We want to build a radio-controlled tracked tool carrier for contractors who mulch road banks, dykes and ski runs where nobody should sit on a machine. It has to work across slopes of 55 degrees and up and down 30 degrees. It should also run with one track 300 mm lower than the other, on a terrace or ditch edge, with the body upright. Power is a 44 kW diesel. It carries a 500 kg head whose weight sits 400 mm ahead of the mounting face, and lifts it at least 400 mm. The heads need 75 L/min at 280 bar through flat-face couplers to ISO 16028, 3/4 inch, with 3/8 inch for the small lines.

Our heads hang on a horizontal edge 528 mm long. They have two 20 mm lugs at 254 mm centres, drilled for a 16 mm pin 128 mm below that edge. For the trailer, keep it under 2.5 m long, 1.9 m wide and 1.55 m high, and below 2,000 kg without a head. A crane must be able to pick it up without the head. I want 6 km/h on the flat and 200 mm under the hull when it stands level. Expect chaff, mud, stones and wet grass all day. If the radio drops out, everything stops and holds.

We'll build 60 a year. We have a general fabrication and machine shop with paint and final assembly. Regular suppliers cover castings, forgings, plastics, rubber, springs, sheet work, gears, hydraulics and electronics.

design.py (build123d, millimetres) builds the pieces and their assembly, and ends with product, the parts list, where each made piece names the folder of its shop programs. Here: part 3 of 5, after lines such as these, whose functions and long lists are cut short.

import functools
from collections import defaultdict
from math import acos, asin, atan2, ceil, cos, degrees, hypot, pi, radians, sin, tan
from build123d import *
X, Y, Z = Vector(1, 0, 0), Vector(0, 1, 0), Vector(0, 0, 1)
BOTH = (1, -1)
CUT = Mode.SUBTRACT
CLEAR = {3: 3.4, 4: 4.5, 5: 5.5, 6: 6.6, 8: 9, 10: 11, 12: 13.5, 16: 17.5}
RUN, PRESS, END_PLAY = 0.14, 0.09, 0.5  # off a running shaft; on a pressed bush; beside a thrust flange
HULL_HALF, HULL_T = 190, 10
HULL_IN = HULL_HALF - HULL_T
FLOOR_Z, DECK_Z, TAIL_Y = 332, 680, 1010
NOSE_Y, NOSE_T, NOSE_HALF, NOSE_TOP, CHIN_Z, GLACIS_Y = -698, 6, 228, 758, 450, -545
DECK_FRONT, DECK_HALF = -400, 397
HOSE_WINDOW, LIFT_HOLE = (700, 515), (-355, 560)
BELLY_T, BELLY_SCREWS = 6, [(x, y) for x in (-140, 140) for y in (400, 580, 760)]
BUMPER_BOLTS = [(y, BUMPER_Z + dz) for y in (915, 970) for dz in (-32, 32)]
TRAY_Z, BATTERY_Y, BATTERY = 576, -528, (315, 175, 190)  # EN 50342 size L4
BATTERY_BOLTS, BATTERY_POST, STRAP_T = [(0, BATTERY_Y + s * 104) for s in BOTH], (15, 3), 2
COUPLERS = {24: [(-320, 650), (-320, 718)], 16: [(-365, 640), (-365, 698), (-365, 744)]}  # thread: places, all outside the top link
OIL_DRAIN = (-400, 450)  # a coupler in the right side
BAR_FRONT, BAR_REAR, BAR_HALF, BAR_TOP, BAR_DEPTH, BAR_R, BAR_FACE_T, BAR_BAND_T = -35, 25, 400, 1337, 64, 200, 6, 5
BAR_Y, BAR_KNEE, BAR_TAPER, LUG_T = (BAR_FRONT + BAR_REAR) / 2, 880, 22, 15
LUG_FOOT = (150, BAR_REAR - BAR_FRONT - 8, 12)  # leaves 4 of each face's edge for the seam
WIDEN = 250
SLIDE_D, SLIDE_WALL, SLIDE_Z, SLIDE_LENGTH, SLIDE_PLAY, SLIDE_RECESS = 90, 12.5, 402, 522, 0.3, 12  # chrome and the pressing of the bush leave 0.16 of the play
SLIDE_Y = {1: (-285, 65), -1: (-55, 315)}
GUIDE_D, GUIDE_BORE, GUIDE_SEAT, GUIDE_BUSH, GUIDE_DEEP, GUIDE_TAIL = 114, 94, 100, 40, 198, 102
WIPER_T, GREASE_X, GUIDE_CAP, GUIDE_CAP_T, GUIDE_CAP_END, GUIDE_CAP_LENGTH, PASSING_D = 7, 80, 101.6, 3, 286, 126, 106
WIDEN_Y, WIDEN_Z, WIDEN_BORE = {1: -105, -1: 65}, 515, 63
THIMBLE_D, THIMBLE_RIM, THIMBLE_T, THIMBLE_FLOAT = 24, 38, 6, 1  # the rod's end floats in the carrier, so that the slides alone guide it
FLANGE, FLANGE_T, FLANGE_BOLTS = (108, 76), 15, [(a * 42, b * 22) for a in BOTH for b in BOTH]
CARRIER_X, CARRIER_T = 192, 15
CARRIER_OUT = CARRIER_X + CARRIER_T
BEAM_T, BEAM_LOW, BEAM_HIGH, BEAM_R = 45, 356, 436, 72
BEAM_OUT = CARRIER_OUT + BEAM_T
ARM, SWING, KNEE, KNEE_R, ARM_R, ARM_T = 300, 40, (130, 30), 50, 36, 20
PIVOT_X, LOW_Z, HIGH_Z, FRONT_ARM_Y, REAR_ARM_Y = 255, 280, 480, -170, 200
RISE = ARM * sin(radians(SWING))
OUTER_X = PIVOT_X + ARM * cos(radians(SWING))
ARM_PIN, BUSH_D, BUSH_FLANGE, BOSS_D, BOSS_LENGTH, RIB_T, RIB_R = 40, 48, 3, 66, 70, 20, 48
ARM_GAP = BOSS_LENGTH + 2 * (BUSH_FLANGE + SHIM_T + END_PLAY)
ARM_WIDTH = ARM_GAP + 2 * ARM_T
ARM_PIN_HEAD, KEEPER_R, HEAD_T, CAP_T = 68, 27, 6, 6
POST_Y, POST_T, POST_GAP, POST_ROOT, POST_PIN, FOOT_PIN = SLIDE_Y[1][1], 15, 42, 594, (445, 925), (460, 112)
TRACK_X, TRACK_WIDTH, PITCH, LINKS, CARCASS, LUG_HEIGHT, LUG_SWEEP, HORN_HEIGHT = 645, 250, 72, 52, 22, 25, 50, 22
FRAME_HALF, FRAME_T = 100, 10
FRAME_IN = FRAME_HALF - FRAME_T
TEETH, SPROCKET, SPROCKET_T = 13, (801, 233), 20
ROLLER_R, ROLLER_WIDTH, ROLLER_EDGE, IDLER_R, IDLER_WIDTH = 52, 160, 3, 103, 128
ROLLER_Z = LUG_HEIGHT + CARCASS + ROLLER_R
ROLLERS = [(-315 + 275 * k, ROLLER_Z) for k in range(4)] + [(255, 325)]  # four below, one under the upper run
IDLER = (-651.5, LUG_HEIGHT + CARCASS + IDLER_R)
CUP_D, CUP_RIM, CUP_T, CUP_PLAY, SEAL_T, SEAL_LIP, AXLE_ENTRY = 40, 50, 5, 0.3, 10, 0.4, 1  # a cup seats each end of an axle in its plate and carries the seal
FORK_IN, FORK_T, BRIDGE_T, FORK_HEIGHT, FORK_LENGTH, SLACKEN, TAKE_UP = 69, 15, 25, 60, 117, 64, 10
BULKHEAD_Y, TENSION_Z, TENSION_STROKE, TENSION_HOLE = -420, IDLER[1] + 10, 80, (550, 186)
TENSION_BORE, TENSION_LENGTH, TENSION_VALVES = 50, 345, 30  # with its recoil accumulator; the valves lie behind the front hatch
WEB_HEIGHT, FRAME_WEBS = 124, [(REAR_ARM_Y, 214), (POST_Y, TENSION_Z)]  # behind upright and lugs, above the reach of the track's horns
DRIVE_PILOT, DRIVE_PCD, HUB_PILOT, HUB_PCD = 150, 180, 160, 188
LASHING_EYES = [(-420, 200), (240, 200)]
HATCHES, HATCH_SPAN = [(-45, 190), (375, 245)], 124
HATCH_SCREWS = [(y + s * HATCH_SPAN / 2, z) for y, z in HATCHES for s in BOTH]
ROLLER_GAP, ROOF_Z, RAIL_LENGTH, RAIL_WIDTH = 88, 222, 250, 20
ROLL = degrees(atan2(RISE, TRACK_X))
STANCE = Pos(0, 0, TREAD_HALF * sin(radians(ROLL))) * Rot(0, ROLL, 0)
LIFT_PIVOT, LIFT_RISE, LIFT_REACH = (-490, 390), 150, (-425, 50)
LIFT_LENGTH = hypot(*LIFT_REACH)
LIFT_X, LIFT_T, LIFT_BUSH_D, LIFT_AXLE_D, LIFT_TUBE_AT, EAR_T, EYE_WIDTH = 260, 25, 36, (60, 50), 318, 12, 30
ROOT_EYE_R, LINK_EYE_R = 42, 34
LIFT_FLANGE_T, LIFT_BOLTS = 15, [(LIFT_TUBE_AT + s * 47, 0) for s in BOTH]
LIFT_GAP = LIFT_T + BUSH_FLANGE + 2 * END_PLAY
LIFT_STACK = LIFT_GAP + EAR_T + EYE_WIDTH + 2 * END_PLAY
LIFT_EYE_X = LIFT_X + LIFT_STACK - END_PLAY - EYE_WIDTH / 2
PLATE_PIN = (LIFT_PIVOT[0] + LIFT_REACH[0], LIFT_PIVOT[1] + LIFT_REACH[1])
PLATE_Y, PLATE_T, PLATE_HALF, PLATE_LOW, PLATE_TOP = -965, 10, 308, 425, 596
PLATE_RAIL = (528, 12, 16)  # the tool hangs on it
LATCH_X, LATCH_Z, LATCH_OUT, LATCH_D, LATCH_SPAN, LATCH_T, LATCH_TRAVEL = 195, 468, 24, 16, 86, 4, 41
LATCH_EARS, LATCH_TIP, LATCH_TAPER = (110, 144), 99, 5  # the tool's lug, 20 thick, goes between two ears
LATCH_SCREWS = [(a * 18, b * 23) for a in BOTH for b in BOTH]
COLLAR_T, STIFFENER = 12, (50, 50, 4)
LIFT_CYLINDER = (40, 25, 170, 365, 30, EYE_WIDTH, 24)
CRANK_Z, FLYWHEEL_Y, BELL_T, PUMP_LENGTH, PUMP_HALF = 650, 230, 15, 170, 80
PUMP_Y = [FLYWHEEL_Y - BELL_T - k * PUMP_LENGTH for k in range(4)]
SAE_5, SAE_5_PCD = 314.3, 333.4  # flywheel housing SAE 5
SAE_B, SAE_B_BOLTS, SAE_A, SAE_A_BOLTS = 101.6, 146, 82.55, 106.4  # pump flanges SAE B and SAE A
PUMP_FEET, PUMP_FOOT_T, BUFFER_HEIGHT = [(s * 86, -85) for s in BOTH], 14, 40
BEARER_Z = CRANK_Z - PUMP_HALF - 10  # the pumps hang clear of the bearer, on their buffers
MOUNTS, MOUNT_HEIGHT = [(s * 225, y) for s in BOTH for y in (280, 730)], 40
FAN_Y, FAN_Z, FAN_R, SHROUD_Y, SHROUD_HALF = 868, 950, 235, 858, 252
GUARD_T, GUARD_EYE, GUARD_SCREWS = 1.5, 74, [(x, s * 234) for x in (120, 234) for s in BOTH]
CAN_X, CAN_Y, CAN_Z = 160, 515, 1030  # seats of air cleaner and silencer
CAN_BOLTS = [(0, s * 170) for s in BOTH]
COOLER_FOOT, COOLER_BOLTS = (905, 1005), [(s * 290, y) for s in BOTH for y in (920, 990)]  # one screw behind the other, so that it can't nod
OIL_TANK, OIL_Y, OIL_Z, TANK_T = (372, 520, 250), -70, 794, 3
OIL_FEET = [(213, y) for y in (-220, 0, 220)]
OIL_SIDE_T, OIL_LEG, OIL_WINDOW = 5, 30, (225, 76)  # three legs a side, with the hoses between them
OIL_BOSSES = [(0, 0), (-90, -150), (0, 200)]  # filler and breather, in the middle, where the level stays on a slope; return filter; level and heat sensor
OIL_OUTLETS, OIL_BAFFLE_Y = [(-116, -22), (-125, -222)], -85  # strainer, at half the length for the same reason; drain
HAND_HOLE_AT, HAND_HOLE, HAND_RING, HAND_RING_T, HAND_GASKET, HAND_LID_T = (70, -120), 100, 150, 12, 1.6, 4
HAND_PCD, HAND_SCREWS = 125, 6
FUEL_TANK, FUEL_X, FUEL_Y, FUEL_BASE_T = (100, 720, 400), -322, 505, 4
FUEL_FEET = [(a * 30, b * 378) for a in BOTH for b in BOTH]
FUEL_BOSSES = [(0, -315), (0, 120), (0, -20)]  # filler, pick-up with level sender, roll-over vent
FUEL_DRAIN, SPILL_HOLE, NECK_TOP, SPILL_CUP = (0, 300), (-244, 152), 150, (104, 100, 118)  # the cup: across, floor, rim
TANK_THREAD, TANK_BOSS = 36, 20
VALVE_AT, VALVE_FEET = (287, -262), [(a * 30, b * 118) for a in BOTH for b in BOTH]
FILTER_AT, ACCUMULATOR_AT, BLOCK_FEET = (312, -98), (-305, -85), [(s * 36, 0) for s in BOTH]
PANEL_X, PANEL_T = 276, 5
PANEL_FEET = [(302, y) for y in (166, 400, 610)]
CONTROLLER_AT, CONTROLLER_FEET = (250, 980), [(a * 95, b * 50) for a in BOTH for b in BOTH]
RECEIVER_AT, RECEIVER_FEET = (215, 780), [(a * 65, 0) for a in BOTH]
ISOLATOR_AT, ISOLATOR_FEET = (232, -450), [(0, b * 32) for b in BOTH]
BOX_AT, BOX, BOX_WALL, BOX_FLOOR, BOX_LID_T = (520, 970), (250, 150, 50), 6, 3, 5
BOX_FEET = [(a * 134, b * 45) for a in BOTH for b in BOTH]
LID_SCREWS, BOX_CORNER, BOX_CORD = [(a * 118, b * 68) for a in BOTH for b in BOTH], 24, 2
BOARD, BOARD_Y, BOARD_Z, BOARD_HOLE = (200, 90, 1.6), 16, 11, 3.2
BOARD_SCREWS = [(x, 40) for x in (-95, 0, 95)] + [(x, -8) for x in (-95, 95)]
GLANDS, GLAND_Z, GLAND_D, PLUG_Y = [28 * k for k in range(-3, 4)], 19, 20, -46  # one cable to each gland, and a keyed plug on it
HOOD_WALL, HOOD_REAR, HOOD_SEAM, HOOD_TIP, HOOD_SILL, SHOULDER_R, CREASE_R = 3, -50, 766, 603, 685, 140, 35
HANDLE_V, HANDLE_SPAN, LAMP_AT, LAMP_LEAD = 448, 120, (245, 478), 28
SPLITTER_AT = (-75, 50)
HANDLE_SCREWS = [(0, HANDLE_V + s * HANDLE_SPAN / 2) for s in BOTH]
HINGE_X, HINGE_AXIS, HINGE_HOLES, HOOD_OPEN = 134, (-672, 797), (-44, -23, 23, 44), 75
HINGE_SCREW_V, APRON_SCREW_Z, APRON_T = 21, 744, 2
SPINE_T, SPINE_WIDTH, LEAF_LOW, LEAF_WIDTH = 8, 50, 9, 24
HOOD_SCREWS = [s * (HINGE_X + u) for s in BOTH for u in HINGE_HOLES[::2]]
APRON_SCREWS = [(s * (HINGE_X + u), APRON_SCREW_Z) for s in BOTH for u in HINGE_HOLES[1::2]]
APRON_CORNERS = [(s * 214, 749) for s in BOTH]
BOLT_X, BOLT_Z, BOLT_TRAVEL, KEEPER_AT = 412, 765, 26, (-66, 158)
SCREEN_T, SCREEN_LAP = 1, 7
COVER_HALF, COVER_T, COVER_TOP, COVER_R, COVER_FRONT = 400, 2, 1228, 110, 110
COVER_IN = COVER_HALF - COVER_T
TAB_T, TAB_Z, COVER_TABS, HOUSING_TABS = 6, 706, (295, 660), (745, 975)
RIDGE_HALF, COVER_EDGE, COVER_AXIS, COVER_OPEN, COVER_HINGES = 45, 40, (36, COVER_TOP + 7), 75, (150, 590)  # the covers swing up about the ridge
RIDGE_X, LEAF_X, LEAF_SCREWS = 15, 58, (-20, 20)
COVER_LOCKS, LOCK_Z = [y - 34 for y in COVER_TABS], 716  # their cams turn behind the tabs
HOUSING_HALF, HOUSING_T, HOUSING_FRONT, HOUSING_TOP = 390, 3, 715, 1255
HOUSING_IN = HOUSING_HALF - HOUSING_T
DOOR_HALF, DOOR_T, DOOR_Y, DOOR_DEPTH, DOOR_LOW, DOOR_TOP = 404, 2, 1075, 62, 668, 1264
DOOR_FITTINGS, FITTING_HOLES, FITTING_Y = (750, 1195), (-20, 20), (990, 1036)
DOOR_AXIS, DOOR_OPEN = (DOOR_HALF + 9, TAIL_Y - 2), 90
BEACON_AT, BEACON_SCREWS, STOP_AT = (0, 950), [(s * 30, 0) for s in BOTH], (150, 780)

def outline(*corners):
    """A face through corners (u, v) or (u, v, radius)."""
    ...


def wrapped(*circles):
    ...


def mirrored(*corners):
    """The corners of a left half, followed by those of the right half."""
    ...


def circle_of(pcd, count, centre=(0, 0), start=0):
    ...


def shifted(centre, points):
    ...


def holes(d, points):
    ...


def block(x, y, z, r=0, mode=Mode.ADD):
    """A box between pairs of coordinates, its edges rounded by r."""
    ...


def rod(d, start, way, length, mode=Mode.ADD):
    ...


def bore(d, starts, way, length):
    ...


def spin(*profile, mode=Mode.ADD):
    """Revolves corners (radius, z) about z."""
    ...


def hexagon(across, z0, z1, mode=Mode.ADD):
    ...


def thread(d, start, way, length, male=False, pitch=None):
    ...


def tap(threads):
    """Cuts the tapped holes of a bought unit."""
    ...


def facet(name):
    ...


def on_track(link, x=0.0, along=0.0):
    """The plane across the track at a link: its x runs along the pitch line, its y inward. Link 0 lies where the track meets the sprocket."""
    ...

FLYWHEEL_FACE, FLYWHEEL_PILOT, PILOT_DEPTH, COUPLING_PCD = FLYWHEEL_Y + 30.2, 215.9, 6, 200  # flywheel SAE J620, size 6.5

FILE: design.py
def keeper_place(side):
    plane = facet("left side" if side > 0 else "right side")
    return Location(plane) * Pos(side * KEEPER_AT[0], KEEPER_AT[1])


KEEPER_THREADS = [thread(5, (0, s * 14, 0), Z, 10) for s in BOTH]


def make_keeper():
    eye = (keeper_place(1).inverse() * Pos(BOLT_X, KEEPER_AT[0], BOLT_Z)).position
    with BuildPart() as part:
        with BuildSketch(Plane.YZ):
            add(outline(*mirrored((21, 0), (21, 12, 3), (9, 21, 4))))
            holes(11, [(eye.Y, eye.Z)])
        extrude(amount=8, both=True)
        tap(KEEPER_THREADS)
    return part.part


POST_THREADS, DOOR_THREADS = ([thread(6, (x, y, dz), X, 11) for dz in FITTING_HOLES] for x, y in zip((HOUSING_HALF, DOOR_HALF), FITTING_Y))


def make_door_hinge():
    """The half of a cranked hinge on the cooler's housing, with its pin and stop."""
    x, y = DOOR_AXIS
    with BuildPart() as part:
        block((HOUSING_HALF, DOOR_HALF + 6), (FITTING_Y[0] - 12, y - 9), (-32, 32), 2)
        block((x - 7, x + 13), (y - 14, y - 2), (-30, 30))
        rod(16, (x, y, -36), Z, 72)
        bore(16.6, [(x, y, -12.2)], Z, 24.4)
        rod(7.9, (x, y, -20), Z, 40)
        tap(POST_THREADS)
    return part.part


def make_door_leaf(knuckle):
    """The door's half of a hinge or, without a knuckle, the keeper of a catch."""
    x, y = DOOR_AXIS
    with BuildPart() as part:
        block((DOOR_HALF, x + 2), (FITTING_Y[1] - 16, FITTING_Y[1] + 12), (-30, 30), 2)
        if knuckle:
            block((x - 6, x + 2), (y, FITTING_Y[1]), (-12, 12))
            rod(16, (x, y, -12), Z, 24)
            bore(8, [(x, y, -12)], Z, 24)
        tap(DOOR_THREADS)
    return part.part


def make_door_catch():
    x, keeper = DOOR_AXIS[0], FITTING_Y[1] - 16
    with BuildPart() as part:
        block((HOUSING_HALF, DOOR_HALF + 6), (FITTING_Y[0] - 12, TAIL_Y), (-32, 32), 2)
        block((DOOR_HALF + 1, x + 5), (TAIL_Y - 12, keeper), (-20, 20))
        block((x + 2.5, x + 11), (FITTING_Y[0] - 35, FITTING_Y[1]), (-10, 10), 3)
        tap(POST_THREADS)
    return part.part


COVER_LEAF_THREADS = [thread(6, (LEAF_X, v, COVER_TOP), Z, 10) for v in LEAF_SCREWS]


def make_cover_hinge():
    """The half of a torque hinge on the ridge rail; the leaf stops against its lug."""
    x, z = COVER_AXIS
    seat = COVER_TOP - COVER_T
    stop = [Vector(x, z) + Vector(r, 3).rotate(Axis.Z, COVER_OPEN) for r in (4, 16)]
    with BuildPart() as part:
        block((5, x - 8), (-30, 30), (seat, seat + 6))
        with BuildSketch(Plane.XZ):
            add(outline((x - 13, seat + 2), (x - 2, seat + 3), *((p.X, p.Y) for p in stop), (x - 8, stop[1].Y)))
            with Locations(COVER_AXIS):
                Circle(7)
        extrude(amount=14, both=True)
        rod(7.9, (x, -30, z), Y, 60)
        bore(CLEAR[6], [(RIDGE_X, v, seat) for v in LEAF_SCREWS], Z, 6)
    return part.part


def make_cover_leaf():
    x, z = COVER_AXIS
    with BuildPart() as part:
        block((x + 9, LEAF_X + 12), (-30, 30), (COVER_TOP, COVER_TOP + 10))
        for s in BOTH:
            rod(13, (x, s * 14.2, z), Y * s, 15.8)
            block((x, x + 10), (s * 14.2, s * 30), (z - 4, z + 3))
        bore(8, [(x, -30, z)], Y, 60)
        tap(COVER_LEAF_THREADS)
    return part.part


def make_lock_case():
    """Quarter-turn lock, fitted from inside: z points outward from the cover's inner face, and the shut cam lies along x."""
    with BuildPart() as part:
        spin((5.05, -TAB_T + 0.2), (14, -TAB_T + 0.2), (14, 0), (11, 0), (11, 8), (5.05, 8))
        block((6, 10), (-11, -8), (-TAB_T - 3, -1))
        block((-11, -8), (6, 10), (-TAB_T - 3, -1))
    return part.part


def make_lock_cam():
    with BuildPart() as part:
        with BuildSketch(Plane.XY.offset(-TAB_T)):
            add(wrapped((0, 0, 8), (22, 0, 8)))
        extrude(amount=-3)
        rod(10, (0, 0, -TAB_T), Z, TAB_T + 8)
        hexagon(6, 2, 8, CUT)
    return part.part


# ---------------------------------------------------------------- where each copy sits, in the order of assembly

SIDES = {1: "left", -1: "right"}
places, bodies = defaultdict(list), defaultdict(list)
joins, joints, loops, couples, stops, drives, springs = [], [], [], [], [], [], []


def point(*p):
    """A point of the hull's frame, as the machine stands."""
    return (STANCE * Pos(Vector(*p))).position


def way(v):
    return Vector(v).rotate(Axis.Y, ROLL)


def at(origin, z=Z, x=None):
    return Location(Plane(Vector(origin), x_dir=x, z_dir=z))


class Bench:
    """Steps of assembly that build one group."""

    def __init__(self, name, body):
        self.name, self.body, self.steps = name, body, []

    def copy(self, piece, place=Location(), body=None):
        places[piece].append(STANCE * place)
        name = f"{piece}-{len(places[piece])}"
        bodies[body or self.body].append(name)
        return name

    def step(self, names, *moves):
        step = {"put": names}
        if len(moves) == 1:
            step |= {"from": way(moves[0]).normalized(), "travel": round(Vector(moves[0]).length)}
        elif moves:
            step["path"] = [way(m) for m in moves]
        self.steps.append(step)
        return names

    def put(self, piece, place, *moves, body=None, **held):
        """One copy, which comes in along the moves; weld=, press=, glue= name what it is joined to."""
        name = self.copy(piece, place, body)
        self.step([name], *moves)
        for kind, others in held.items():
            joins.extend([name, other, kind] for other in ([others] if isinstance(others, str) else others))
        return name

    def screws(self, piece, points, out, body=None, travel=45, then=()):
        """Every screw in metal goes in with medium-strength thread locker."""
        return self.step([self.copy(piece, at(p, out), body) for p in points], out * travel, *then)

    def screws_on(self, piece, place, points, z, body=None):
        self.screws(piece, [(place * Pos(u, v, z)).position for u, v in points], Plane(place).z_dir, body)

    def take(self, group, *moves):
        self.steps.append({"group": group.name, "steps": group.steps})
        self.step(["@" + group.name], *moves)

    def capped(self, cap, end, out, body=None, travel=(12, 28), then=()):
        self.put(cap, at(end, out), out * travel[0], *then, body=body)
        self.screws("Bolt M12x20", [end + out * CAP_T], out, body, travel[1], then)


def joint(name, kind, on, moves, origin, axis, **more):
    joints.append({"name": name, "type": kind, "on": on, "moves": moves, "at": point(origin), "axis": way(axis), **more})


def cylinder(bench, name, piece, on, pushes, base, end, pin):
    """A cylinder between two pins: the barrel swings on one body, and the rod's eye closes the loop on the other."""
    along = (end - base).normalized()
    pair = [bench.copy(f"{piece} barrel", at(base, along, pin), f"{name} barrel"), bench.copy(f"{piece} rod", at(end, along, pin), f"{name} rod")]
    joint(f"{name} barrel", "hinge", on, f"{name} barrel", base, pin)
    joint(f"{name} rod", "slide", f"{name} barrel", f"{name} rod", end, along)
    loops.append({"between": [f"{name} rod", pushes], "at": point(end), "axis": way(pin)})
    return pair


def roll_bar():
    b = Bench("roll bar", "hull")  # MAG corner seams, ground
    rear = b.put("Roll bar face", Pos(0, BAR_REAR - BAR_FACE_T / 2))
    bands = [b.put(f"Roll bar {which} band", Pos(0, BAR_Y), -Y * 100, weld=rear) for which in ("inner", "outer")]
    front = b.put("Roll bar face", Pos(0, BAR_FRONT + BAR_FACE_T / 2), -Y * 100, weld=bands)
    foot = b.put("Lug foot", Pos(0, BAR_Y, BAR_TOP), Z * 60, weld=[rear, front])
    b.put("Lifting lug", Pos(0, BAR_Y - 10, BAR_TOP + LUG_FOOT[2]), Z * 60, weld=foot)
    arch = b.put("Cover arch", Pos(), Y * 60, weld=rear)
    b.put("Ridge seat", Pos(), Y * 60, weld=arch)
    return b


def hull():
    b = Bench("hull weldment", "hull")  # MAG fillet welds, in a jig
    floor = b.put("Hull floor", Pos())
    walls = {s: b.put(f"{SIDES[s].title()} hull side", Pos(s * (HULL_HALF - HULL_T / 2)), X * s * 100, weld=floor) for s in BOTH}
    both = list(walls.values())
    guides = [(b.put("Slide guide", at((0, y, SLIDE_Z), X * s, -Z), X * s * 420, weld=both), s, y) for s in BOTH for y in SLIDE_Y[s]]
    b.put("Lower lift axle", at((0, *LIFT_PIVOT), X), X * 600, weld=both)
    b.put("Upper lift axle", at((0, LIFT_PIVOT[0], LIFT_PIVOT[1] + LIFT_RISE), X), X * 600, weld=both)
    for piece in ("Tail plate", "Battery tray", "Pump bearer"):
        b.put(piece, Pos(), Z * 450, weld=both)
    b.put("Battery fence", Pos(), Z * 300, weld="Battery tray-1")
    b.put("Nose plate", Pos(), -Y * 100, weld=both)
    b.take(roll_bar(), Z * 200)
    joins.extend([piece, wall, "weld"] for piece in ("Roll bar face-1", "Roll bar face-2", "Roll bar outer band-1") for wall in both)
    for s in BOTH:
        deck = b.put(f"{SIDES[s].title()} deck", Pos(), Z * 60, -X * s * 200, Y * 1500, weld=walls[s])
        for x, tabs in ((COVER_IN, COVER_TABS), (HOUSING_IN, HOUSING_TABS)):
            for y in tabs:
                b.put("Cover tab", Pos(s * (x - TAB_T / 2), y), X * s * 80, weld=deck)
    b.put("Coupler plate", Pos(), Z * 200, weld=deck)
    for guide, s, y in guides:
        b.put("Guide bush", at((s * (HULL_HALF - WIPER_T), y, SLIDE_Z), -X * s), X * s * 80, press=guide)
        b.put("Guide bush", at((s * (GUIDE_DEEP - HULL_HALF), y, SLIDE_Z), -X * s), -X * s * 240, press=guide)
        b.put("Wiper", at((s * (HULL_HALF + 1.5), y, SLIDE_Z), -X * s), X * s * 40, press=guide)
        b.screws("Grease nipple", [(s * GREASE_X, y, SLIDE_Z - GUIDE_D / 2)], -Z)
    for s in BOTH:
        for piece, centre in (("Track grommet", HOSE_WINDOW), ("Lift grommet", LIFT_HOLE)):
            b.put(piece, at((s * (HULL_HALF - HULL_T / 2), *centre), X, Y), X * s * 40)
    return b


def bosses(b, seats):
    """Welds a boss into each (rib, centre), then presses in its two bushes."""
    welded = [(b.put("Pivot boss", at(centre - Y * BOSS_LENGTH / 2, Y), Y * (60 if centre.Y > 0 else -60), weld=rib), centre) for rib, centre in seats]
    for boss, centre in welded:
        for e in BOTH:
            b.put("Arm bush", at(centre + Y * e * BOSS_LENGTH / 2, -Y * e), Y * e * 31, press=boss)


def carrier(s):
    side, turn = SIDES[s], Rot(0, 0, 90 - 90 * s)
    b = Bench(f"{side} carrier", f"{side} carrier")
    plate = b.put(f"{side.title()} carrier plate", Pos(s * (CARRIER_X + CARRIER_T / 2)))
    plate = [plate, b.put(f"{side.title()} carrier beam", Pos(s * (CARRIER_OUT + BEAM_T / 2)), X * s * 100, weld=plate)]
    for y in SLIDE_Y[s]:
        place = at((s * (BEAM_OUT - SLIDE_RECESS), y, SLIDE_Z), -X * s)
        slide = b.put("Slide", place, -X * s * 80, weld=plate)  # a fillet fills the recess; the seam on the hull's side is dressed flush
        b.put("Slide cap", place * Rot(180, 0, 0), X * s * 40, weld=slide)
    for e in BOTH:
        b.put("Post plate", Pos(0, POST_Y + e * (POST_GAP + POST_T) / 2) * turn, X * s * 300, weld=plate[1])
    front = b.put("Front carrier rib", Pos(0, FRONT_ARM_Y) * turn, X * s * 300, weld=plate)
    rear = b.put("Rear carrier rib", Pos(0, REAR_ARM_Y) * turn, X * s * 300, weld=plate)
    bosses(b, [(rib, Vector(s * PIVOT_X, y, z)) for rib, y, z in ((front, FRONT_ARM_Y, LOW_Z), (rear, REAR_ARM_Y, LOW_Z), (rear, REAR_ARM_Y, HIGH_Z))])
    return b


def arm_place(s, y, z):
    return Pos(s * PIVOT_X, y, z) * Rot(0, 0, 90 - 90 * s) * Rot(0, -s * SWING, 0)


def swing_arm(s, name, z, stations):
    b, last = Bench(name, name), []
    for y in stations:
        knee = (arm_place(s, y, z) * Pos(KNEE[0], 0, KNEE[1])).position
        if last:
            last = b.put("Torsion tube", at((knee.X, sum(stations) / 2, knee.Z), Y, -Z), Y * 60, weld=last)
        last = b.put("Arm plate", arm_place(s, y - (ARM_GAP + ARM_T) / 2, z), *([Y * 60] if last else []), weld=last)
        last = b.put("Arm spacer", at(knee, Y, -Z), Y * 60, weld=last)
        last = b.put("Arm plate", arm_place(s, y + (ARM_GAP + ARM_T) / 2, z), Y * 60, weld=last)
    return b


def wheel(name, piece, axle, centre, half, on):
    """A roller or idler with its axle, packed with grease for life behind two triple-lip seals."""
    b = Bench(name, on)
    rim = b.put(piece, at(centre, X), body=name)
    shaft = None
    for e in BOTH:
        seat = at(centre + X * e * (half - SEAL_T), -X * e)
        outer, inner = b.step([b.copy("Bearing outer ring", seat, name), b.copy("Bearing inner ring", seat)], X * e * 60)
        shaft = shaft or b.put(axle, at(centre, X), -X * 220)
        joins.extend([[outer, rim, "press"], [inner, shaft, "press"]])
    for e in BOTH:
        b.put("Wheel seal", at(centre + X * e * half, -X * e), X * e * 30, body=name, press=rim)
    joint(name, "hinge", on, name, centre, X)
    return b, rim


def track_unit(s):
    side, turn, out = SIDES[s], Rot(0, 0, 90 - 90 * s), X * s
    frame, fork, sprocket = f"{side} track frame", f"{side} idler fork", f"{side} sprocket"
    origin = Vector(s * TRACK_X, 0, s * RISE)
    home, spot = Pos(origin), lambda x, y, z: origin + Vector(s * x, y, z)
    b = Bench(f"{side} track unit", frame)

    inner = b.put("Inner plate", Pos(spot(FRAME_T / 2 - FRAME_HALF, 0, 0)))
    skin = Bench(f"{side} outer wall", frame)
    outer = skin.put("Outer plate", Pos(spot(FRAME_HALF - FRAME_T / 2, 0, 0)))
    rails = []
    for bench, plate, e in ((b, inner, -1), (skin, outer, 1)):
        for up in BOTH:
            z = IDLER[1] + up * ((FORK_HEIGHT + FORK_T) / 2 + END_PLAY)
            rails.append(bench.put("Fork rail", Pos(spot(e * (FRAME_IN - RAIL_WIDTH / 2), BULKHEAD_Y - RAIL_LENGTH / 2, z)), -out * e * 60, weld=plate))
    for y, z in LASHING_EYES:
        seat = at(spot(FRAME_HALF, y, z), out, Y * s)
        eye = [skin.copy("Lashing saddle", seat), skin.copy("Lashing ring", seat * Pos(0, 0, 10) * Rot(-ROLL * (s > 0), 0, 0))]
        joins.append([skin.step(eye, out * 60)[0], outer, "weld"])
    webs = [b.put("Frame web", Pos(spot(0, y, z)), out * 220, weld=inner) for y, z in FRAME_WEBS]
    cross = {piece: b.put(piece, home, out * 220, weld=inner) for piece in ("Front web", "Bulkhead", "Frame roof", "Tail web")}
    b.take(skin, out * 100)
    joins.extend([outer, web, "weld"] for web in (*webs, *cross.values()))
    joins.extend([rail, cross["Bulkhead"], "weld"] for rail in rails)
    b.put("Motor guard", at(spot(-FRAME_HALF, *SPROCKET), -out, Y), -out * 150, weld=inner)
    for e in BOTH:
        b.put("Cylinder lug", Pos(0, POST_Y + e * (POST_GAP + POST_T) / 2, s * RISE) * turn, -out * 150, weld=inner)
    front = b.put("Front upright", Pos(0, FRONT_ARM_Y, s * RISE) * turn, -out * 150, weld=inner)
    rear = b.put("Rear upright", Pos(0, REAR_ARM_Y, s * RISE) * turn, -out * 150, weld=inner)
    bosses(b, [(rib, Vector(s * OUTER_X, y, z + s * RISE)) for rib, y, z in ((front, FRONT_ARM_Y, LOW_Z), (rear, REAR_ARM_Y, LOW_Z), (rear, REAR_ARM_Y, HIGH_Z))])

    b.put("Tension grommet", at(spot(FRAME_T / 2 - FRAME_HALF, *TENSION_HOLE), X), -out * 40)

    t = Bench(f"{side} tensioner", fork)
    bridge_y = IDLER[0] + FORK_LENGTH
    bridge = t.put("Fork bridge", Pos(spot(0, bridge_y, IDLER[1])))
    for e in BOTH:
        t.put("Fork cheek", at(spot(0, *IDLER) + X * e * FORK_IN, X * e, Y), -Y * 60, weld=bridge)
    ram = t.step([t.copy("Tension cylinder barrel", at(spot(0, BULKHEAD_Y - FLANGE_T, TENSION_Z), -Y, X), frame),
                  t.copy("Tension cylinder rod", at(spot(0, bridge_y + BRIDGE_T, TENSION_Z), -Y, X))], Y * 60)
    t.screws("Bolt M16x45", [spot(0, bridge_y, TENSION_Z)], -Y, travel=60)
    group, idler = wheel(f"{side} idler", "Idler", "Idler axle", spot(0, *IDLER), IDLER_WIDTH / 2, fork)
    t.take(group, -Y * 200)
    for e in BOTH:
        t.put("Idler cup", at(spot(0, *IDLER) + X * e * (IDLER_WIDTH / 2 - SEAL_T), X * e), X * e * 60)
        t.screws("Countersunk screw M12x40", [spot(0, *IDLER) + X * e * (FORK_IN + FORK_T + CUP_T)], X * e)
    b.take(t, -Y * 700)
    for u, v in FLANGE_BOLTS:
        b.screws("Cap screw M10x25", [spot(u, BULKHEAD_Y + 12, TENSION_Z + v)], Y, then=(out * u / 4, -Z * 300))
    joint(f"{side} tensioner", "slide", frame, fork, spot(0, bridge_y, TENSION_Z), -Y, range=[-SLACKEN, TAKE_UP])
    # 50 bore, filled to 65 bar; the accumulator behind its piston, charged to 150 bar, lets the idler recoil from 29 kN, above the 26.8 kN of
    # reversing at peak torque. The controller only fills it: to slacken the track, its bleed valve is opened through the front hatch.
    drives.append({"joint": f"{side} tensioner", "by": ram, "rated": 12700, "peak": 29000, "speed": 20, "brake": True})

    wheels = {f"{side} idler": idler}
    for k, (y, z) in enumerate(ROLLERS, 1):
        group, wheels[f"{side} roller {k}"] = wheel(f"{side} roller {k}", "Roller", "Roller axle", spot(0, y, z), ROLLER_WIDTH / 2, frame)
        b.take(group, Z * (150 if z > ROLLER_Z else -150))
    for e in BOTH:
        for y, z in ROLLERS:
            past_boss = [out * e * 40, Y * 40] if z > ROLLER_Z else []
            b.put("Roller cup", at(spot(e * (ROLLER_WIDTH / 2 - SEAL_T), y, z), out * e), *past_boss, out * e * 180)
        b.screws("Washer M12", [spot(e * (FRAME_HALF + CUP_T), y, z) for y, z in ROLLERS], out * e, travel=180)
        b.screws("Bolt M12x40", [spot(e * (FRAME_HALF + CUP_T + 2.5), y, z) for y, z in ROLLERS], out * e, travel=180)

    centre = spot(0, *SPROCKET)
    hub_place = at(centre, out, -on_track(0).y_dir)
    drive = b.step([b.copy("Travel motor", at(centre, out, Y)), b.copy("Travel gear hub", hub_place, sprocket)], out * 320)
    b.screws("Cap screw M12x25", [spot(-FRAME_HALF, y, z) for y, z in circle_of(DRIVE_PCD, 8, SPROCKET, 22.5)], -out)
    teeth = b.put("Sprocket", hub_place, out * 160, body=sprocket)
    b.screws_on("Cap screw M12x35", hub_place, circle_of(HUB_PCD, 8), SPROCKET_T / 2, sprocket)
    b.step([b.copy("Hatch", Pos(spot(FRAME_HALF + 1, y, z))) for y, z in HATCHES], out * 60)
    b.screws("Button screw M6x12", [spot(FRAME_HALF + 2, y, z) for y, z in HATCH_SCREWS], out)
    track = b.put("Rubber track", home, out * 400)  # levered on with the idler drawn back
    joint(f"{side} track", "hinge", frame, sprocket, centre, X)
    # 22 cm3 x 20:1 at 250 and 320 bar, 90 % efficient; 59 L/min turn it at 134 rpm, 7.5 km/h, at which the engine gives 180 bar
    drives.append({"joint": f"{side} track", "by": drive, "rated": 1570, "peak": 2000, "speed": 804, "brake": True})
    couples.extend({"follows": name, "drive": f"{side} track", "between": [rim, teeth], "belt": track} for name, rim in wheels.items())
    return b


def offset_pins(s):
    return Vector(s * POST_PIN[0], POST_Y, POST_PIN[1]), Vector(s * FOOT_PIN[0], POST_Y, FOOT_PIN[1] + s * RISE)

def undercarriage(b, s):
    side, out = SIDES[s], X * s
    slide, lower, upper, frame = (f"{side} {part}" for part in ("carrier", "lower arm", "upper arm", "track frame"))
    arms = ((upper, HIGH_Z, (REAR_ARM_Y,)), (lower, LOW_Z, (FRONT_ARM_Y, REAR_ARM_Y)))[::s]
    top, foot = offset_pins(s)

    def shim_way(z, reach):
        return [Z * (70 if z == HIGH_Z else -70)]

    def guide_cap(y):
        """Shuts the far end of a guide of the other side."""
        c, end = Bench(f"guide cap {y}", "hull"), at((s * GUIDE_CAP_END, y, SLIDE_Z), out)
        tube = c.put("Guide cap", end * Pos(0, 0, -GUIDE_CAP_LENGTH / 2))
        c.put("Guide cap end", end, out * 40, weld=tube)
        b.take(c, out * 200)
        joins.append([tube, f"Slide guide-{[v for e in BOTH for v in SLIDE_Y[e]].index(y) + 1}", "glue"])  # bonded and sealed with polyurethane

    def arm_pin(name, y, z, reach):
        place = arm_place(s, y, z) * Pos(reach)
        centre, inward = place.position, Plane(place).x_dir * (-1 if reach else 1)
        down = [-Z * 900] if reach else []
        for e in BOTH:
            b.put("Arm shim", at(centre + Y * e * (BOSS_LENGTH / 2 + BUSH_FLANGE), Y * e), *shim_way(z, reach), body=frame if reach else slide)
        b.put("Arm pin", at(centre + Y * ARM_WIDTH / 2, -Y, inward), Y * (ARM_WIDTH + 2), *down, body=name)
        b.screws("Cap screw M6x16", [centre + Y * (ARM_WIDTH / 2 + HEAD_T) + inward * KEEPER_R], Y, name, 35, down)
        b.screws("Grease nipple", [centre + Y * (ARM_WIDTH / 2 + HEAD_T)], Y, name, 35, down)
        b.capped("Arm cap", centre - Y * ARM_WIDTH / 2, -Y, name, (8, 21), [-Z * 900 if reach or z == LOW_Z else out * 500])

    def cylinder_pin(centre, body):
        half = Y * (POST_GAP / 2 + POST_T)
        b.put("Cylinder pin", at(centre + half, -Y), Y * 76, body=body)
        b.capped("Pin cap", centre - half, -Y, body)

    for y in SLIDE_Y[-s]:
        if y < REAR_ARM_Y:
            guide_cap(y)
    rod_end = Vector(s * (CARRIER_X - THIMBLE_T), WIDEN_Y[s], WIDEN_Z)
    b.put("Rod thimble", at(rod_end, out), out * 40, body=slide)
    b.take(carrier(s), out * 560)
    b.put("Rod thimble", at(rod_end + out * (CARRIER_T + 2 * THIMBLE_T), -out), out * 80, body=slide)
    b.screws("Cap screw M16x50", [rod_end + out * (CARRIER_T + 2 * THIMBLE_T)], out, slide, 90)
    for name, z, stations in arms:
        b.take(swing_arm(s, name, z, stations), out * 400)
        for y in stations:
            arm_pin(name, y, z, 0)
    for y in SLIDE_Y[-s]:
        if y > REAR_ARM_Y:
            guide_cap(y)
    ram = b.step(cylinder(b, f"{side} offset", "Offset cylinder", slide, frame, top, foot, Y * s), out * 300)
    cylinder_pin(top, slide)
    b.take(track_unit(s), out * 400)
    for name, z, stations in sorted(arms, key=lambda arm: -arm[1]):
        for y in stations:
            arm_pin(name, y, z, ARM)
    cylinder_pin(foot, frame)
    joint(f"{side} offset", "hinge", slide, lower, (s * PIVOT_X, POST_Y, LOW_Z), -Y * s, range=[-SWING - s * SWING, SWING - s * SWING])
    joint(frame, "hinge", lower, frame, (s * OUTER_X, POST_Y, LOW_Z + s * RISE), Y * s)
    joint(upper, "hinge", slide, upper, (s * PIVOT_X, REAR_ARM_Y, HIGH_Z), -Y * s)
    loops.append({"between": [upper, frame], "at": point(s * OUTER_X, REAR_ARM_Y, HIGH_Z + s * RISE), "axis": way(Y)})
    # 60 bore at 160 and 200 bar, raising the hull on a lever of 225 or more
    drives.append({"joint": f"{side} offset", "by": ram, "rated": 10000, "peak": 12700, "speed": 10, "brake": True})


def widening(b, s):
    side, out = SIDES[s], X * s
    place = at((s * HULL_IN, WIDEN_Y[s], WIDEN_Z), out, Y * s)
    ram = b.step([b.copy("Widening cylinder barrel", place), b.copy("Widening cylinder rod", place * Pos(0, 0, CARRIER_X - THIMBLE_T - HULL_IN), f"{side} carrier")], -out * 20, Z * 300)
    for u, v in FLANGE_BOLTS[::-1]:
        b.screws("Cap screw M10x25", [(place * Pos(u, v, -FLANGE_T)).position], -out, then=(Y * s * u / 4, Z * 400))
    joint(f"{side} widening", "slide", "hull", f"{side} carrier", (s * HULL_HALF, WIDEN_Y[s], WIDEN_Z), out, range=[0, WIDEN])
    # 63 bore at 160 and 200 bar, pulling; it pushes 50 and 62 kN
    drives.append({"joint": f"{side} widening", "by": ram, "rated": 40000, "peak": 50000, "speed": 40, "brake": True})


def power_pack(b):
    b.step([b.copy("Engine mount", Pos(x, y, DECK_Z)) for x, y in MOUNTS], Z * 100)
    b.screws("Bolt M12x25", [(x, y, DECK_Z - HULL_T) for x, y in MOUNTS], -Z)
    b.screws("Pump buffer", [(x, y, BEARER_Z) for x, y in shifted((0, PUMP_Y[2]), PUMP_FEET)], Z, travel=300)
    p = Bench("power pack", "hull")
    engine = p.step([p.copy("Engine"), p.copy("Fan", at((0, FAN_Y, FAN_Z), Y), "fan")])
    joint("fan", "hinge", "hull", "fan", (0, FAN_Y, FAN_Z), Y)
    drives.append({"joint": "fan", "by": engine, "rated": 8, "peak": 15, "speed": 15000})
    on_crank = lambda y: at((0, y, CRANK_Z), -Y, X)
    p.put("Coupling", on_crank(FLYWHEEL_FACE), -Y * 100)
    p.screws_on("Cap screw M8x20", on_crank(FLYWHEEL_FACE), circle_of(COUPLING_PCD, 6), 10)
    p.put("Bell housing", on_crank(FLYWHEEL_Y), -Y * 100)
    p.screws_on("Cap screw M10x35", on_crank(FLYWHEEL_Y), circle_of(SAE_5_PCD, 8, start=22.5), BELL_T)
    for piece, y in zip(("Travel pump", "Travel pump", "Tool pump"), PUMP_Y):
        p.put(piece, on_crank(y), -Y * 100)
        for s in BOTH:
            p.screws("Bolt M12x30", [(s * SAE_B_BOLTS / 2, y - 15, CRANK_Z)], -Y, then=[X * s * 300])
    p.put("Gear pump", on_crank(PUMP_Y[3]), -Y * 100)
    p.screws("Cap screw M10x25", [(s * SAE_A_BOLTS / 2, PUMP_Y[3] - 12, CRANK_Z) for s in BOTH], -Y, travel=130)
    b.take(p, Z * 100, Y * 120, Z * 180, Y * 600, Z * 600)
    for x, y in MOUNTS:
        b.screws("Bolt M12x20", [(x, y, DECK_Z + MOUNT_HEIGHT + 8)], Z, travel=25, then=[X * x])
    for x, y in shifted((0, PUMP_Y[2]), PUMP_FEET):
        b.screws("Cap screw M10x25", [(x, y, BEARER_Z + BUFFER_HEIGHT + PUMP_FOOT_T)], Z, travel=300)
    for piece, s in (("Air cleaner", 1), ("Silencer", -1)):
        place = Pos(s * CAN_X, CAN_Y, CAN_Z)
        b.put(piece, place, Z * 350)
        b.screws_on("Cap screw M8x20", place, CAN_BOLTS, 6)
    b.put("Cooler", Pos(), Y * 300)
    b.screws("Cap screw M8x20", [(x, y, DECK_Z - HULL_T) for x, y in COOLER_BOLTS], -Z, travel=25)
    for s in BOTH:
        b.put("Fan guard", at((0, SHROUD_Y, FAN_Z), -Y, X * s), X * s * 450)
        b.screws("Button screw M6x12", [(s * x, SHROUD_Y - GUARD_T, FAN_Z + z) for x, z in GUARD_SCREWS], -Y, travel=14, then=[X * s * 400])


def tanks(b):
    t, home = Bench("oil tank", "hull"), Pos(0, OIL_Y, OIL_Z)  # 46 L, filled with 37; seams welded oil-tight
    floor = t.put("Oil tank floor", home)
    t.put("Oil tank baffle", home * Pos(0, OIL_BAFFLE_Y), Z * 100, weld=floor)
    wrap = t.put("Oil tank wrap", home, Z * 300, weld=floor)
    for s in BOTH:
        t.put("Oil tank side", Pos(0, OIL_Y) * Rot(0, 0, 90 - 90 * s), X * s * 100, weld=[floor, wrap])
    hand = home * Pos(*HAND_HOLE_AT, OIL_TANK[2])
    t.put("Cleaning ring", hand, Z * 60, weld=wrap)
    seats = [(home * Pos(x, y, OIL_TANK[2]), wrap) for x, y in OIL_BOSSES] + [(home * at((x, y, -4), -Z), floor) for x, y in OIL_OUTLETS]
    fitted(t, seats, ("Filler cap", "Return filter", "Oil sensor", "Suction strainer", "Drain elbow"))
    t.put("Cleaning gasket", hand * Pos(0, 0, HAND_RING_T), Z * 60)
    t.put("Cleaning lid", hand * Pos(0, 0, HAND_RING_T + HAND_GASKET), Z * 60)
    t.screws_on("Cap screw M6x16", hand, circle_of(HAND_PCD, HAND_SCREWS), HAND_RING_T + HAND_GASKET + HAND_LID_T)
    b.take(t, Z * 50, -Y * 250, Z * 700)
    b.screws("Bolt M8x16", [(s * x, OIL_Y + y, DECK_Z + OIL_SIDE_T) for s in BOTH for x, y in OIL_FEET], Z)

    t, home = Bench("fuel tank", "hull"), Pos(FUEL_X, FUEL_Y, DECK_Z + FUEL_BASE_T)  # 28 L
    base = t.put("Fuel tank base", home)
    t.put("Fuel tank baffle", home, Z * 100, weld=base)
    wrap = t.put("Fuel tank wrap", home, Z * 450, weld=base)
    walls = [t.put("Fuel tank side", home * Pos(s * (FUEL_TANK[0] + TANK_T) / 2), X * s * 100, weld=[base, wrap]) for s in BOTH]
    t.put("Heat shield", home, X * 60, weld=walls[0])
    seats = [(home * Pos(x, y, FUEL_TANK[2]), wrap) for x, y in FUEL_BOSSES] + [(home * at((*FUEL_DRAIN, -FUEL_BASE_T), -Z), base)]
    fitted(t, seats, ("Fuel neck", "Fuel sender", "Roll-over valve", "Drain plug"))
    b.put("Spill grommet", Pos(*SPILL_HOLE, DECK_Z - HULL_T / 2), Z * 40)
    b.take(t, Z * 700)
    b.screws_on("Bolt M8x12", home, FUEL_FEET, 0)


def fitted(t, seats, fittings):
    for place, wall in seats:
        t.put("Tank boss", place, Plane(place).z_dir * 60, weld=wall)
    for (place, _), piece in zip(seats, fittings):
        t.put(piece, place * Pos(0, 0, TANK_BOSS), Plane(place).z_dir * 450)


def on_panel(centre):
    return at((PANEL_X, *centre), X, Y)


def services(b):
    for piece, centre, feet in (("Valve block", VALVE_AT, VALVE_FEET), ("Pressure filter", FILTER_AT, BLOCK_FEET), ("Accumulator", ACCUMULATOR_AT, BLOCK_FEET)):
        b.put(piece, Pos(*centre, DECK_Z), Z * 400)
        b.screws_on("Cap screw M8x20", Pos(*centre, DECK_Z), feet, 12)
    for piece, d in (("Tool coupler", 24), ("Small coupler", 16)):
        b.screws(piece, [(x, DECK_FRONT - 10, z) for x, z in COUPLERS[d]], -Y)
    b.screws("Small coupler", [(-HULL_HALF, *OIL_DRAIN)], -X)
    b.put("Isolator", Pos(*ISOLATOR_AT, DECK_Z), Z * 400)
    b.screws_on("Button screw M5x10", Pos(*ISOLATOR_AT, DECK_Z), ISOLATOR_FEET, 5)
    b.put("Battery", Pos(0, BATTERY_Y, TRAY_Z), Z * 400)
    b.step([b.copy("Battery post", Pos(x, y, TRAY_Z + (BATTERY[2] + HULL_T) / 2)) for x, y in BATTERY_BOLTS], Z * 400)
    b.put("Battery strap", Pos(), Z * 100)
    b.screws("Cap screw M8x200", [(x, y, TRAY_Z + BATTERY[2] + STRAP_T) for x, y in BATTERY_BOLTS], Z, travel=220)

    e, box = Bench("electrics", "hull"), on_panel(BOX_AT)
    e.put("Electrics panel", Pos())
    for piece, centre, feet in (("Relay box", BOX_AT, BOX_FEET), ("Controller", CONTROLLER_AT, CONTROLLER_FEET), ("Radio receiver", RECEIVER_AT, RECEIVER_FEET)):
        e.put(piece, on_panel(centre), X * 100)
        e.screws_on("Button screw M5x10", on_panel(centre), feet, 5)
    e.screws("Cable gland", [(box * Pos(x, -BOX[1] / 2, GLAND_Z)).position for x in GLANDS], -Z, travel=20)
    e.put("Relay board", box * Pos(0, BOARD_Y, BOARD_Z), X * 100)
    e.screws_on("Cap screw M3x6", box, shifted((0, BOARD_Y), BOARD_SCREWS), BOARD_Z + BOARD[2])
    e.put("Relay seal", box * Pos(0, 0, BOX[2] - 0.8 * BOX_CORD), X * 60)
    e.put("Relay lid", box * Pos(0, 0, BOX[2]), X * 60)
    e.screws_on("Cap screw M4x12", box, LID_SCREWS, BOX[2] + BOX_LID_T)
    b.take(e, Z * 700)
    b.screws("Bolt M8x16", [(x, y, DECK_Z + PANEL_T) for x, y in PANEL_FEET], Z, travel=20, then=[X * 50, Z * 700])


def tool_plate():
    b = Bench("tool plate", "tool plate")
    plate = b.put("Tool plate", Pos())
    b.put("Plate stiffener", Pos(0, PLATE_Y + PLATE_T + STIFFENER[0] / 2, PLATE_PIN[1] + LIFT_RISE / 2), Y * 100, weld=plate)
    b.put("Plate rail", Pos(0, PLATE_Y - PLATE_RAIL[1] / 2, PLATE_TOP - PLATE_RAIL[2] / 2), -Y * 60, weld=plate)
    for s in BOTH:
        b.put("Plate ear", Pos(s * (LIFT_X - EAR_T / 2)), Y * 100, weld=[plate, "Plate stiffener-1"])
        b.put("Plate ear", Pos(s * (LIFT_X + LIFT_GAP + EAR_T / 2)), Y * 100, weld=plate)
        for x in LATCH_EARS:
            b.put("Latch ear", Pos(s * x, PLATE_Y, LATCH_Z), -Y * 60, weld=plate)
    for s in BOTH:
        name, out = f"{SIDES[s]} tool latch", X * s
        seat = at((s * LATCH_X, PLATE_Y, LATCH_Z), -Y, out)
        on_axis = lambda x: Vector(s * (LATCH_X + x), PLATE_Y - LATCH_OUT, LATCH_Z)
        inside = LATCH_SPAN / 2 - LATCH_T
        guide = b.put("Latch guide", seat, -Y * 60)
        b.screws_on("Bolt M8x12", seat, LATCH_SCREWS, LATCH_T)
        loaded = Bench(f"{name} spring", name)
        collar = loaded.put("Latch collar", at(on_axis(-inside), out, -Y))
        spring = loaded.put("Latch spring", at(on_axis(COLLAR_T - inside), out), out * 60, body="tool plate")
        b.take(loaded, -Y * 60)
        bolt = Bench(f"{name} bolt", name)
        handle = bolt.put("Latch handle", at(on_axis(LATCH_SPAN / 2), -Y, out))
        bolt.put("Latch bolt", at(on_axis(LATCH_SPAN / 2), -out), -out * 40, weld=handle)
        b.take(bolt, out * 220)
        b.screws("Set screw M6x8", [on_axis(COLLAR_T / 2 - inside) - Y * (LATCH_D / 2 + 8)], -Y, name)
        joint(name, "slide", "tool plate", name, on_axis(0), out, range=[0, LATCH_TRAVEL])
        stops.extend({"joint": name, "at": end, "between": [collar, guide]} for end in (0, LATCH_TRAVEL))
        springs.append({"copy": spring, "from": [name, point(on_axis(COLLAR_T - inside))], "to": ["tool plate", point(on_axis(inside))]})
    return b


def lift_angle(length):
    """The lift's angle at which its cylinders are so long between their pins."""
    return degrees(asin((length**2 - LIFT_LENGTH**2 - LIFT_RISE**2) / (2 * LIFT_LENGTH * LIFT_RISE)) - asin(LIFT_REACH[1] / LIFT_LENGTH))


def lift(b):
    stroke, closed = LIFT_CYLINDER[2:4]
    along, bar_x = Vector(0, *LIFT_REACH).normalized(), LIFT_X + END_PLAY + BUSH_FLANGE
    low, tip, up = Vector(0, *LIFT_PIVOT), Vector(0, *PLATE_PIN), Z * LIFT_RISE
    joint("lift", "hinge", "hull", "lift frame", low, -X, range=[round(lift_angle(closed + run), 1) for run in (0, stroke)])  # the cylinders bottom at both ends
    joint("tool plate", "hinge", "lift frame", "tool plate", tip, X)
    for s in BOTH:
        link, out = f"{SIDES[s]} top link", X * s
        for piece, body, rise in (("Lift arm", "lift frame", Z * 0), ("Top link", link, up)):
            bar = Bench(f"{SIDES[s]} {piece.lower()}", body)
            name = bar.put(piece, at(low + rise + out * (bar_x + LIFT_T / 2), X, along))
            for eye in (low, tip):
                bush, r = ("Lift root bush", ROOT_EYE_R) if piece == "Lift arm" and eye == low else ("Lift bush", LINK_EYE_R)
                bar.put(bush, at(eye + rise + out * bar_x, out, along.cross(X)), -out * 40, press=name)
                bar.screws("Grease nipple", [eye + rise + out * (bar_x + LIFT_T / 2) + along.cross(X) * (r + 0.4)], along.cross(X))  # tight on its taper
            b.take(bar, out * 90, -Y * 500)
        joint(link, "hinge", "hull", link, low + up + out * bar_x, -X)
        loops.append({"between": [link, "tool plate"], "at": point(tip + up + out * bar_x), "axis": way(X)})
    t = Bench("lift tube", "lift frame")
    tube = t.put("Lift tube", at(low + along * LIFT_TUBE_AT, X, -Z))
    for s in BOTH:
        t.put("Lift tube flange", at(low + X * s * (bar_x - LIFT_FLANGE_T / 2), X, along), X * s * 40, weld=tube)
    b.take(t, -Z * 300)
    for s in BOTH:
        b.screws("Bolt M12x40", [low + along * u + X * s * (bar_x + LIFT_T) for u, _ in LIFT_BOLTS], X * s, "lift frame")
    b.take(tool_plate(), -Y * 200)
    for s in BOTH:
        out = X * s
        b.put("Lower plate pin", at(tip + out * (LIFT_X - EAR_T), out), -out * 100, body="tool plate")
        b.put("Upper plate pin", at(tip + up + out * (LIFT_X - EAR_T), out), -out * 100, body="tool plate")
        b.put("Lift spacer", at(low + out * (LIFT_X + LIFT_GAP), out), out * 60)
        ram = b.step(cylinder(b, f"{SIDES[s]} lift", "Lift cylinder", "hull", "tool plate", low + out * LIFT_EYE_X, tip + up + out * LIFT_EYE_X, X), out * 60)
        b.capped("Pin cap", low + out * (LIFT_X + LIFT_STACK), out)
        b.capped("Pin cap", low + up + out * (LIFT_X + LIFT_GAP), out)
        b.capped("Pin cap", tip + out * (LIFT_X + LIFT_GAP + EAR_T), out, "tool plate")
        b.capped("Pin cap", tip + up + out * (LIFT_X + LIFT_STACK), out, "tool plate")
    # two cylinders of 40 bore at 160 and 200 bar, raising it on a lever of 92 or more; only one of them is named
    drives.append({"joint": "lift", "by": ram, "rated": 3700, "peak": 4600, "speed": 18, "brake": True})


def on_side(x):
    return at((x, 0, 0), X, Y)


def side_cover(b, s):
    name, out, locks = f"{SIDES[s]} cover", X * s, {}
    c = Bench(name, name)
    cover = c.put(f"{SIDES[s].title()} cover", Pos())
    for piece in ("Front cover screen", "Rear cover screen"):
        c.put(piece, on_side(s * (COVER_IN - SCREEN_T / 2)), -out * 60, glue=cover)
    for which, y in zip(("front", "rear"), COVER_LOCKS):
        lock, seat = f"{SIDES[s]} {which} lock", at((s * COVER_IN, y, LOCK_Z), out, Y)
        pair = c.step([c.copy("Lock cam", seat, lock), c.copy("Lock case", seat)], -out * 40)
        c.put("Lock nut", seat * Pos(0, 0, COVER_T), out * 30)
        joint(lock, "hinge", name, lock, seat.position, out, range=[0, 90], holds_by=pair)
        stops.extend({"joint": lock, "at": end, "between": pair} for end in (0, 90))
        locks[lock] = 90
    for y in COVER_HINGES:
        place = Pos(0, y) * Rot(0, 0, 90 - 90 * s)
        hinge = c.step([c.copy("Cover leaf", place), c.copy("Cover hinge", place, "hull")], Z * 40)
    c.screws("Button screw M6x10", [(s * LEAF_X, y + v, COVER_TOP - COVER_T) for y in COVER_HINGES for v in LEAF_SCREWS], -Z)
    b.take(c, Z * 45, out * 3, Z * 700)
    b.screws("Button screw M6x12", [(s * RIDGE_X, y + v, COVER_TOP - COVER_T + 6) for y in COVER_HINGES for v in LEAF_SCREWS], Z)
    joint(name, "hinge", "hull", name, (s * COVER_AXIS[0], COVER_HINGES[0], COVER_AXIS[1]), -Y * s, range=[0, COVER_OPEN], holds_by=hinge, after=locks)
    stops.extend([{"joint": name, "at": 0, "between": [cover, f"Cover tab-{3 - 2 * s}"]}, {"joint": name, "at": COVER_OPEN, "between": hinge}])


def covers(b):
    h = Bench("cooler housing", "hull")
    wrap = h.put("Cooler housing", Pos())
    header = h.put("Housing header", Pos(), -Y * 60, weld=wrap)
    h.put("Ridge rail", Pos(), -Y * 60, weld=header)
    for s in BOTH:
        h.put("Housing screen", on_side(s * (HOUSING_IN - SCREEN_T / 2)), -X * s * 60, glue=wrap)
    beacon = Pos(*BEACON_AT, HOUSING_TOP)
    h.step([h.copy("Beacon base", beacon), h.copy("Beacon lens", beacon)], Z * 60)
    h.screws("Button screw M5x10", [(x, y, HOUSING_TOP - HOUSING_T) for x, y in shifted(BEACON_AT, BEACON_SCREWS)], -Z)
    h.put("Stop button", Pos(*STOP_AT, HOUSING_TOP), Z * 80)
    h.put("Stop button nut", at((*STOP_AT, HOUSING_TOP - HOUSING_T), -Z), -Z * 60)
    d = Bench("cooler door", "cooler door")
    door = d.put("Cooler door", Pos())
    d.put("Cooler screen", at((0, DOOR_Y - DOOR_T - SCREEN_T / 2, 0), -Y, X), -Y * 100, glue=door)
    h.take(d, Y * 100)
    for fixed, moving, s, end in (("Door hinge", "Door leaf", 1, DOOR_OPEN), ("Door catch", "Door keeper", -1, 0)):
        for z in DOOR_FITTINGS:
            place = Pos(0, 0, z) * Rot(0, 90 - 90 * s, 0)
            pair = h.step([h.copy(moving, place, "cooler door"), h.copy(fixed, place)], X * s * 60)
        for x, y, body in zip((HOUSING_IN, DOOR_HALF - DOOR_T), FITTING_Y, ("hull", "cooler door")):
            h.screws("Button screw M6x12", [(s * x, y, z + dz) for z in DOOR_FITTINGS for dz in FITTING_HOLES], -X * s, body, 120, (-Y * 80, -Z * 700))
        stops.append({"joint": "cooler door", "at": end, "between": pair})
        if end:
            joint("cooler door", "hinge", "hull", "cooler door", (*DOOR_AXIS, DOOR_FITTINGS[0]), -Z, range=[0, DOOR_OPEN], holds_by=pair)
    b.take(h, Z * 700)
    b.screws("Countersunk screw M8x16", [(0, 62, COVER_TOP - COVER_T)], Z)
    for s in BOTH:
        b.screws("Button screw M6x12", [(s * HOUSING_HALF, y, TAB_Z) for y in HOUSING_TABS], X * s)
        side_cover(b, s)
    b.put("Bumper", Pos(), Y * 300)
    for s in BOTH:
        b.screws("Bolt M10x20", [(s * (HULL_HALF + HULL_T), y, z) for y, z in BUMPER_BOLTS], X * s)
    b.put("Belly guard", Pos(), -Z * 60)
    b.screws("Button screw M8x16", [(x, y, FLOOR_Z - BELLY_T) for x, y in BELLY_SCREWS], -Z)


def hood(b):
    h = Bench("hood", "hood")
    shell, top, lip = h.put("Hood", Pos()), facet("top"), facet("lip")
    screens = [("nose", "Nose screen", 1)] + [("top", f"{which} top screen", s) for which in ("Lower", "Upper") for s in BOTH]
    screens += [("left cheek", "Cheek screen", 1), ("right cheek", "Right cheek screen", 1)] + [(f"{SIDES[s]} side", "Side screen", s) for s in BOTH]
    for name, piece, s in screens:  # bonded from inside with polyurethane
        h.put(piece, Location(facet(name).offset(-HOOD_WALL - SCREEN_T / 2)) * Rot(0, 90 - 90 * s, 0), -facet(name).z_dir * 40, glue=shell)
    h.put("Hood spine", Pos(), Vector(0, 600, -600))
    h.put("Hood handle", Location(top) * Pos(0, HANDLE_V), top.z_dir * 60)
    h.put("Lamp splitter", Location(top) * Pos(*SPLITTER_AT, -HOOD_WALL), -top.z_dir * 40, glue=shell)
    for s in BOTH:
        lamp = Location(top) * Pos(s * LAMP_AT[0], LAMP_AT[1])
        joins.append([*h.step([h.copy("Lamp body", lamp), h.copy("Lamp lens", lamp)], top.z_dir * 60), "glue"])  # sealed as sold
        h.put("Lamp grommet", lamp * Pos(0, LAMP_LEAD, -HOOD_WALL / 2), -top.z_dir * 40)
        h.put("Hood keeper", keeper_place(s), X * s * 40)
        h.screws("Button screw M5x10", [(keeper_place(s) * Pos(0, e * 14, -HOOD_WALL)).position for e in BOTH], -Plane(keeper_place(s)).z_dir)
    h.screws("Button screw M8x22", [top.from_local_coords((u, v, -HOOD_WALL - SPINE_T)) for u, v in HANDLE_SCREWS], -top.z_dir)
    spots = [(s * LAMP_AT[0], LAMP_AT[1]) for s in BOTH]
    h.screws("Washer M8", [top.from_local_coords((u, v, -HOOD_WALL)) for u, v in spots], -top.z_dir)
    h.screws("Button screw M8x16", [top.from_local_coords((u, v, -HOOD_WALL - 1.6)) for u, v in spots], -top.z_dir)
    for s in BOTH:
        hinge = h.step([h.copy("Hinge leaf", Pos(s * HINGE_X)), h.copy("Hinge neck", Pos(s * HINGE_X), "hull")], Y * 100)
    h.screws("Washer M8", [lip.from_local_coords((u, HINGE_SCREW_V, 0)) for u in HOOD_SCREWS], lip.z_dir)
    h.screws("Button screw M8x22", [lip.from_local_coords((u, HINGE_SCREW_V, 1.6)) for u in HOOD_SCREWS], lip.z_dir)
    for s in BOTH:
        buffer = b.put("Hood buffer", at((s * 404, -70, DECK_Z), -Z), Z * 40, glue=f"{SIDES[s].title()} deck-1")
    b.take(h, Z * 120, Vector(0, -300, 600))
    b.put("Apron", Pos(), -Y * 30, Z * 200)
    b.screws("Apron screw", [(x, NOSE_Y - APRON_T, z) for x, z in APRON_SCREWS + APRON_CORNERS], -Y)
    for s in BOTH:
        name, seat = f"{SIDES[s]} hood bolt", at((s * BAR_HALF, BAR_Y, BOLT_Z), X * s, -Z * s)
        pair = b.step([b.copy("Hood bolt", seat, name), b.copy("Hood bolt case", seat)], Y * 20, Z * 60)
        b.screws_on("Button screw M5x10", seat, [(e * 16, 0) for e in BOTH], 5)
        joint(name, "slide", "hull", name, (s * BOLT_X, BAR_Y, BOLT_Z), Y, range=[0, BOLT_TRAVEL], holds_by=pair)
        stops.extend({"joint": name, "at": end, "between": pair} for end in (0, BOLT_TRAVEL))
    joint("hood", "hinge", "hull", "hood", (0, *HINGE_AXIS), X, range=[0, HOOD_OPEN], holds_by=hinge, after={f"{side} hood bolt": BOLT_TRAVEL for side in SIDES.values()})
    stops.extend([{"joint": "hood", "at": 0, "between": [shell, buffer]}, {"joint": "hood", "at": HOOD_OPEN, "between": hinge}])


def lay_out():
    b = Bench("machine", "hull")
    b.take(hull())
    for s in BOTH:
        widening(b, s)
    power_pack(b)
    for s in BOTH:
        undercarriage(b, s)
    tanks(b)
    services(b)
    lift(b)
    covers(b)
    hood(b)
    return b.steps


def copies(piece, shape):
    return [Compound.cast(shape.wrapped.Moved(place.wrapped)) for place in places[piece]]


def tree(all_joints, body="hull"):
    """The joints from the hull outward."""
    return [j for first in all_joints if first["on"] == body for j in (first, *tree(all_joints, first["moves"]))]


# ---------------------------------------------------------------- hoses and harness

def cable(d, *route, finish="black rubber"):
    """A hose or lead through corners, bent at just over three diameters; a body's name says what carries the corners after it."""
    body, corners = "hull", []
    for item in route:
        if isinstance(item, str):
            body = item
        else:
            corners.append((body, Vector(item)))
    ways = [(b[1] - a[1]).normalized() for a, b in zip(corners, corners[1:])]
    through = [(*corners[0], ways[0])]
    for (body, p), a, b in zip(corners[1:], ways, ways[1:]):
        lead = max(3.2 * d * tan(radians(a.get_angle(b)) / 2), d)
        through += [(body, p - a * lead, a), (body, p + b * lead, b)]
    through.append((*corners[-1], ways[-1]))
    return {"d": d, "finish": finish, "through": [[body, point(p), way(v)] for body, p, v in through]}


VALVE_FACE, PORT_Z = VALVE_AT[0] - 40, CRANK_Z + 58
SECTIONS = dict(zip(("lift", "auxiliary", "right widening", "left widening", "brakes", "right offset", "left offset"), (VALVE_AT[1] + 30 * k for k in range(-3, 4))))


def track_hoses(s):
    """Two main lines, brake, tensioner and case drain leave the hull together, in a loop that is long enough for offset and widening."""
    frame, pump_y, motor_z, motor_y = f"{SIDES[s]} track frame", PUMP_Y[s < 0], SPROCKET[1] + s * RISE, SPROCKET[0] - 52

    def loop(x, z, window_y, out, turn_y, in_x, end_z):
        return [(s * x, window_y, z), (s * out, window_y, z), (s * out, turn_y, z - 40), frame, (s * in_x, turn_y, end_z)]

    for port, x, z, y, out, turn_y, dz in ((60, 138, 500, 715, 280, 434, 8), (110, 163, 526, 740, 302, 458, 32)):
        down = [(s * x, pump_y - port, z)] if s > 0 else [(s * x, pump_y - port, 572), (s * x, 110, 572), (s * x, 220, z)]
        yield cable(20, (s * 70, pump_y - port, PORT_Z), (s * x, pump_y - port, PORT_Z), *down, *loop(x, z, y, out, turn_y, 472, motor_z + dz), (s * 472, motor_y, motor_z + dz))
    for k, (x, z) in enumerate(((126, 720), (138, 755))):
        y, lane, drop = SECTIONS["brakes"] + s * 6, 104 + 12 * k + 12 * (1 - s), s * (12 * k + 10) - 38
        start = [(VALVE_FACE, y, z), (lane, y, z), (lane, y, 622), (lane, drop, 622), *([(x, drop, 472)] if s > 0 else [(lane, drop, 472), (-x, drop, 472)])]
        if k:
            ram_y = BULKHEAD_Y - FLANGE_T + TENSION_LENGTH + TENSION_VALVES
            inside = [(s * TRACK_X, v, w + s * RISE) for v, w in (TENSION_HOLE, *FRAME_WEBS, (ram_y, TENSION_Z))]
            yield cable(10, *start, *loop(x, 472, 755, 245, 980, 420, inside[0][2]), (s * 420, *inside[0][1:]), *inside)  # it loops rearward: 970 or more for a reach of 800
        else:
            yield cable(10, *start, *loop(x, 472, 688, 263, 417, 472, motor_z - 14), (s * 472, motor_y, motor_z - 14))
    yield cable(10, (s * 58, 8, 630), (s * 151, 8, 630), (s * 151, 8, 472), *loop(151, 472, 662, 237, 405, 472, motor_z - 30), (s * 472, motor_y, motor_z - 30))
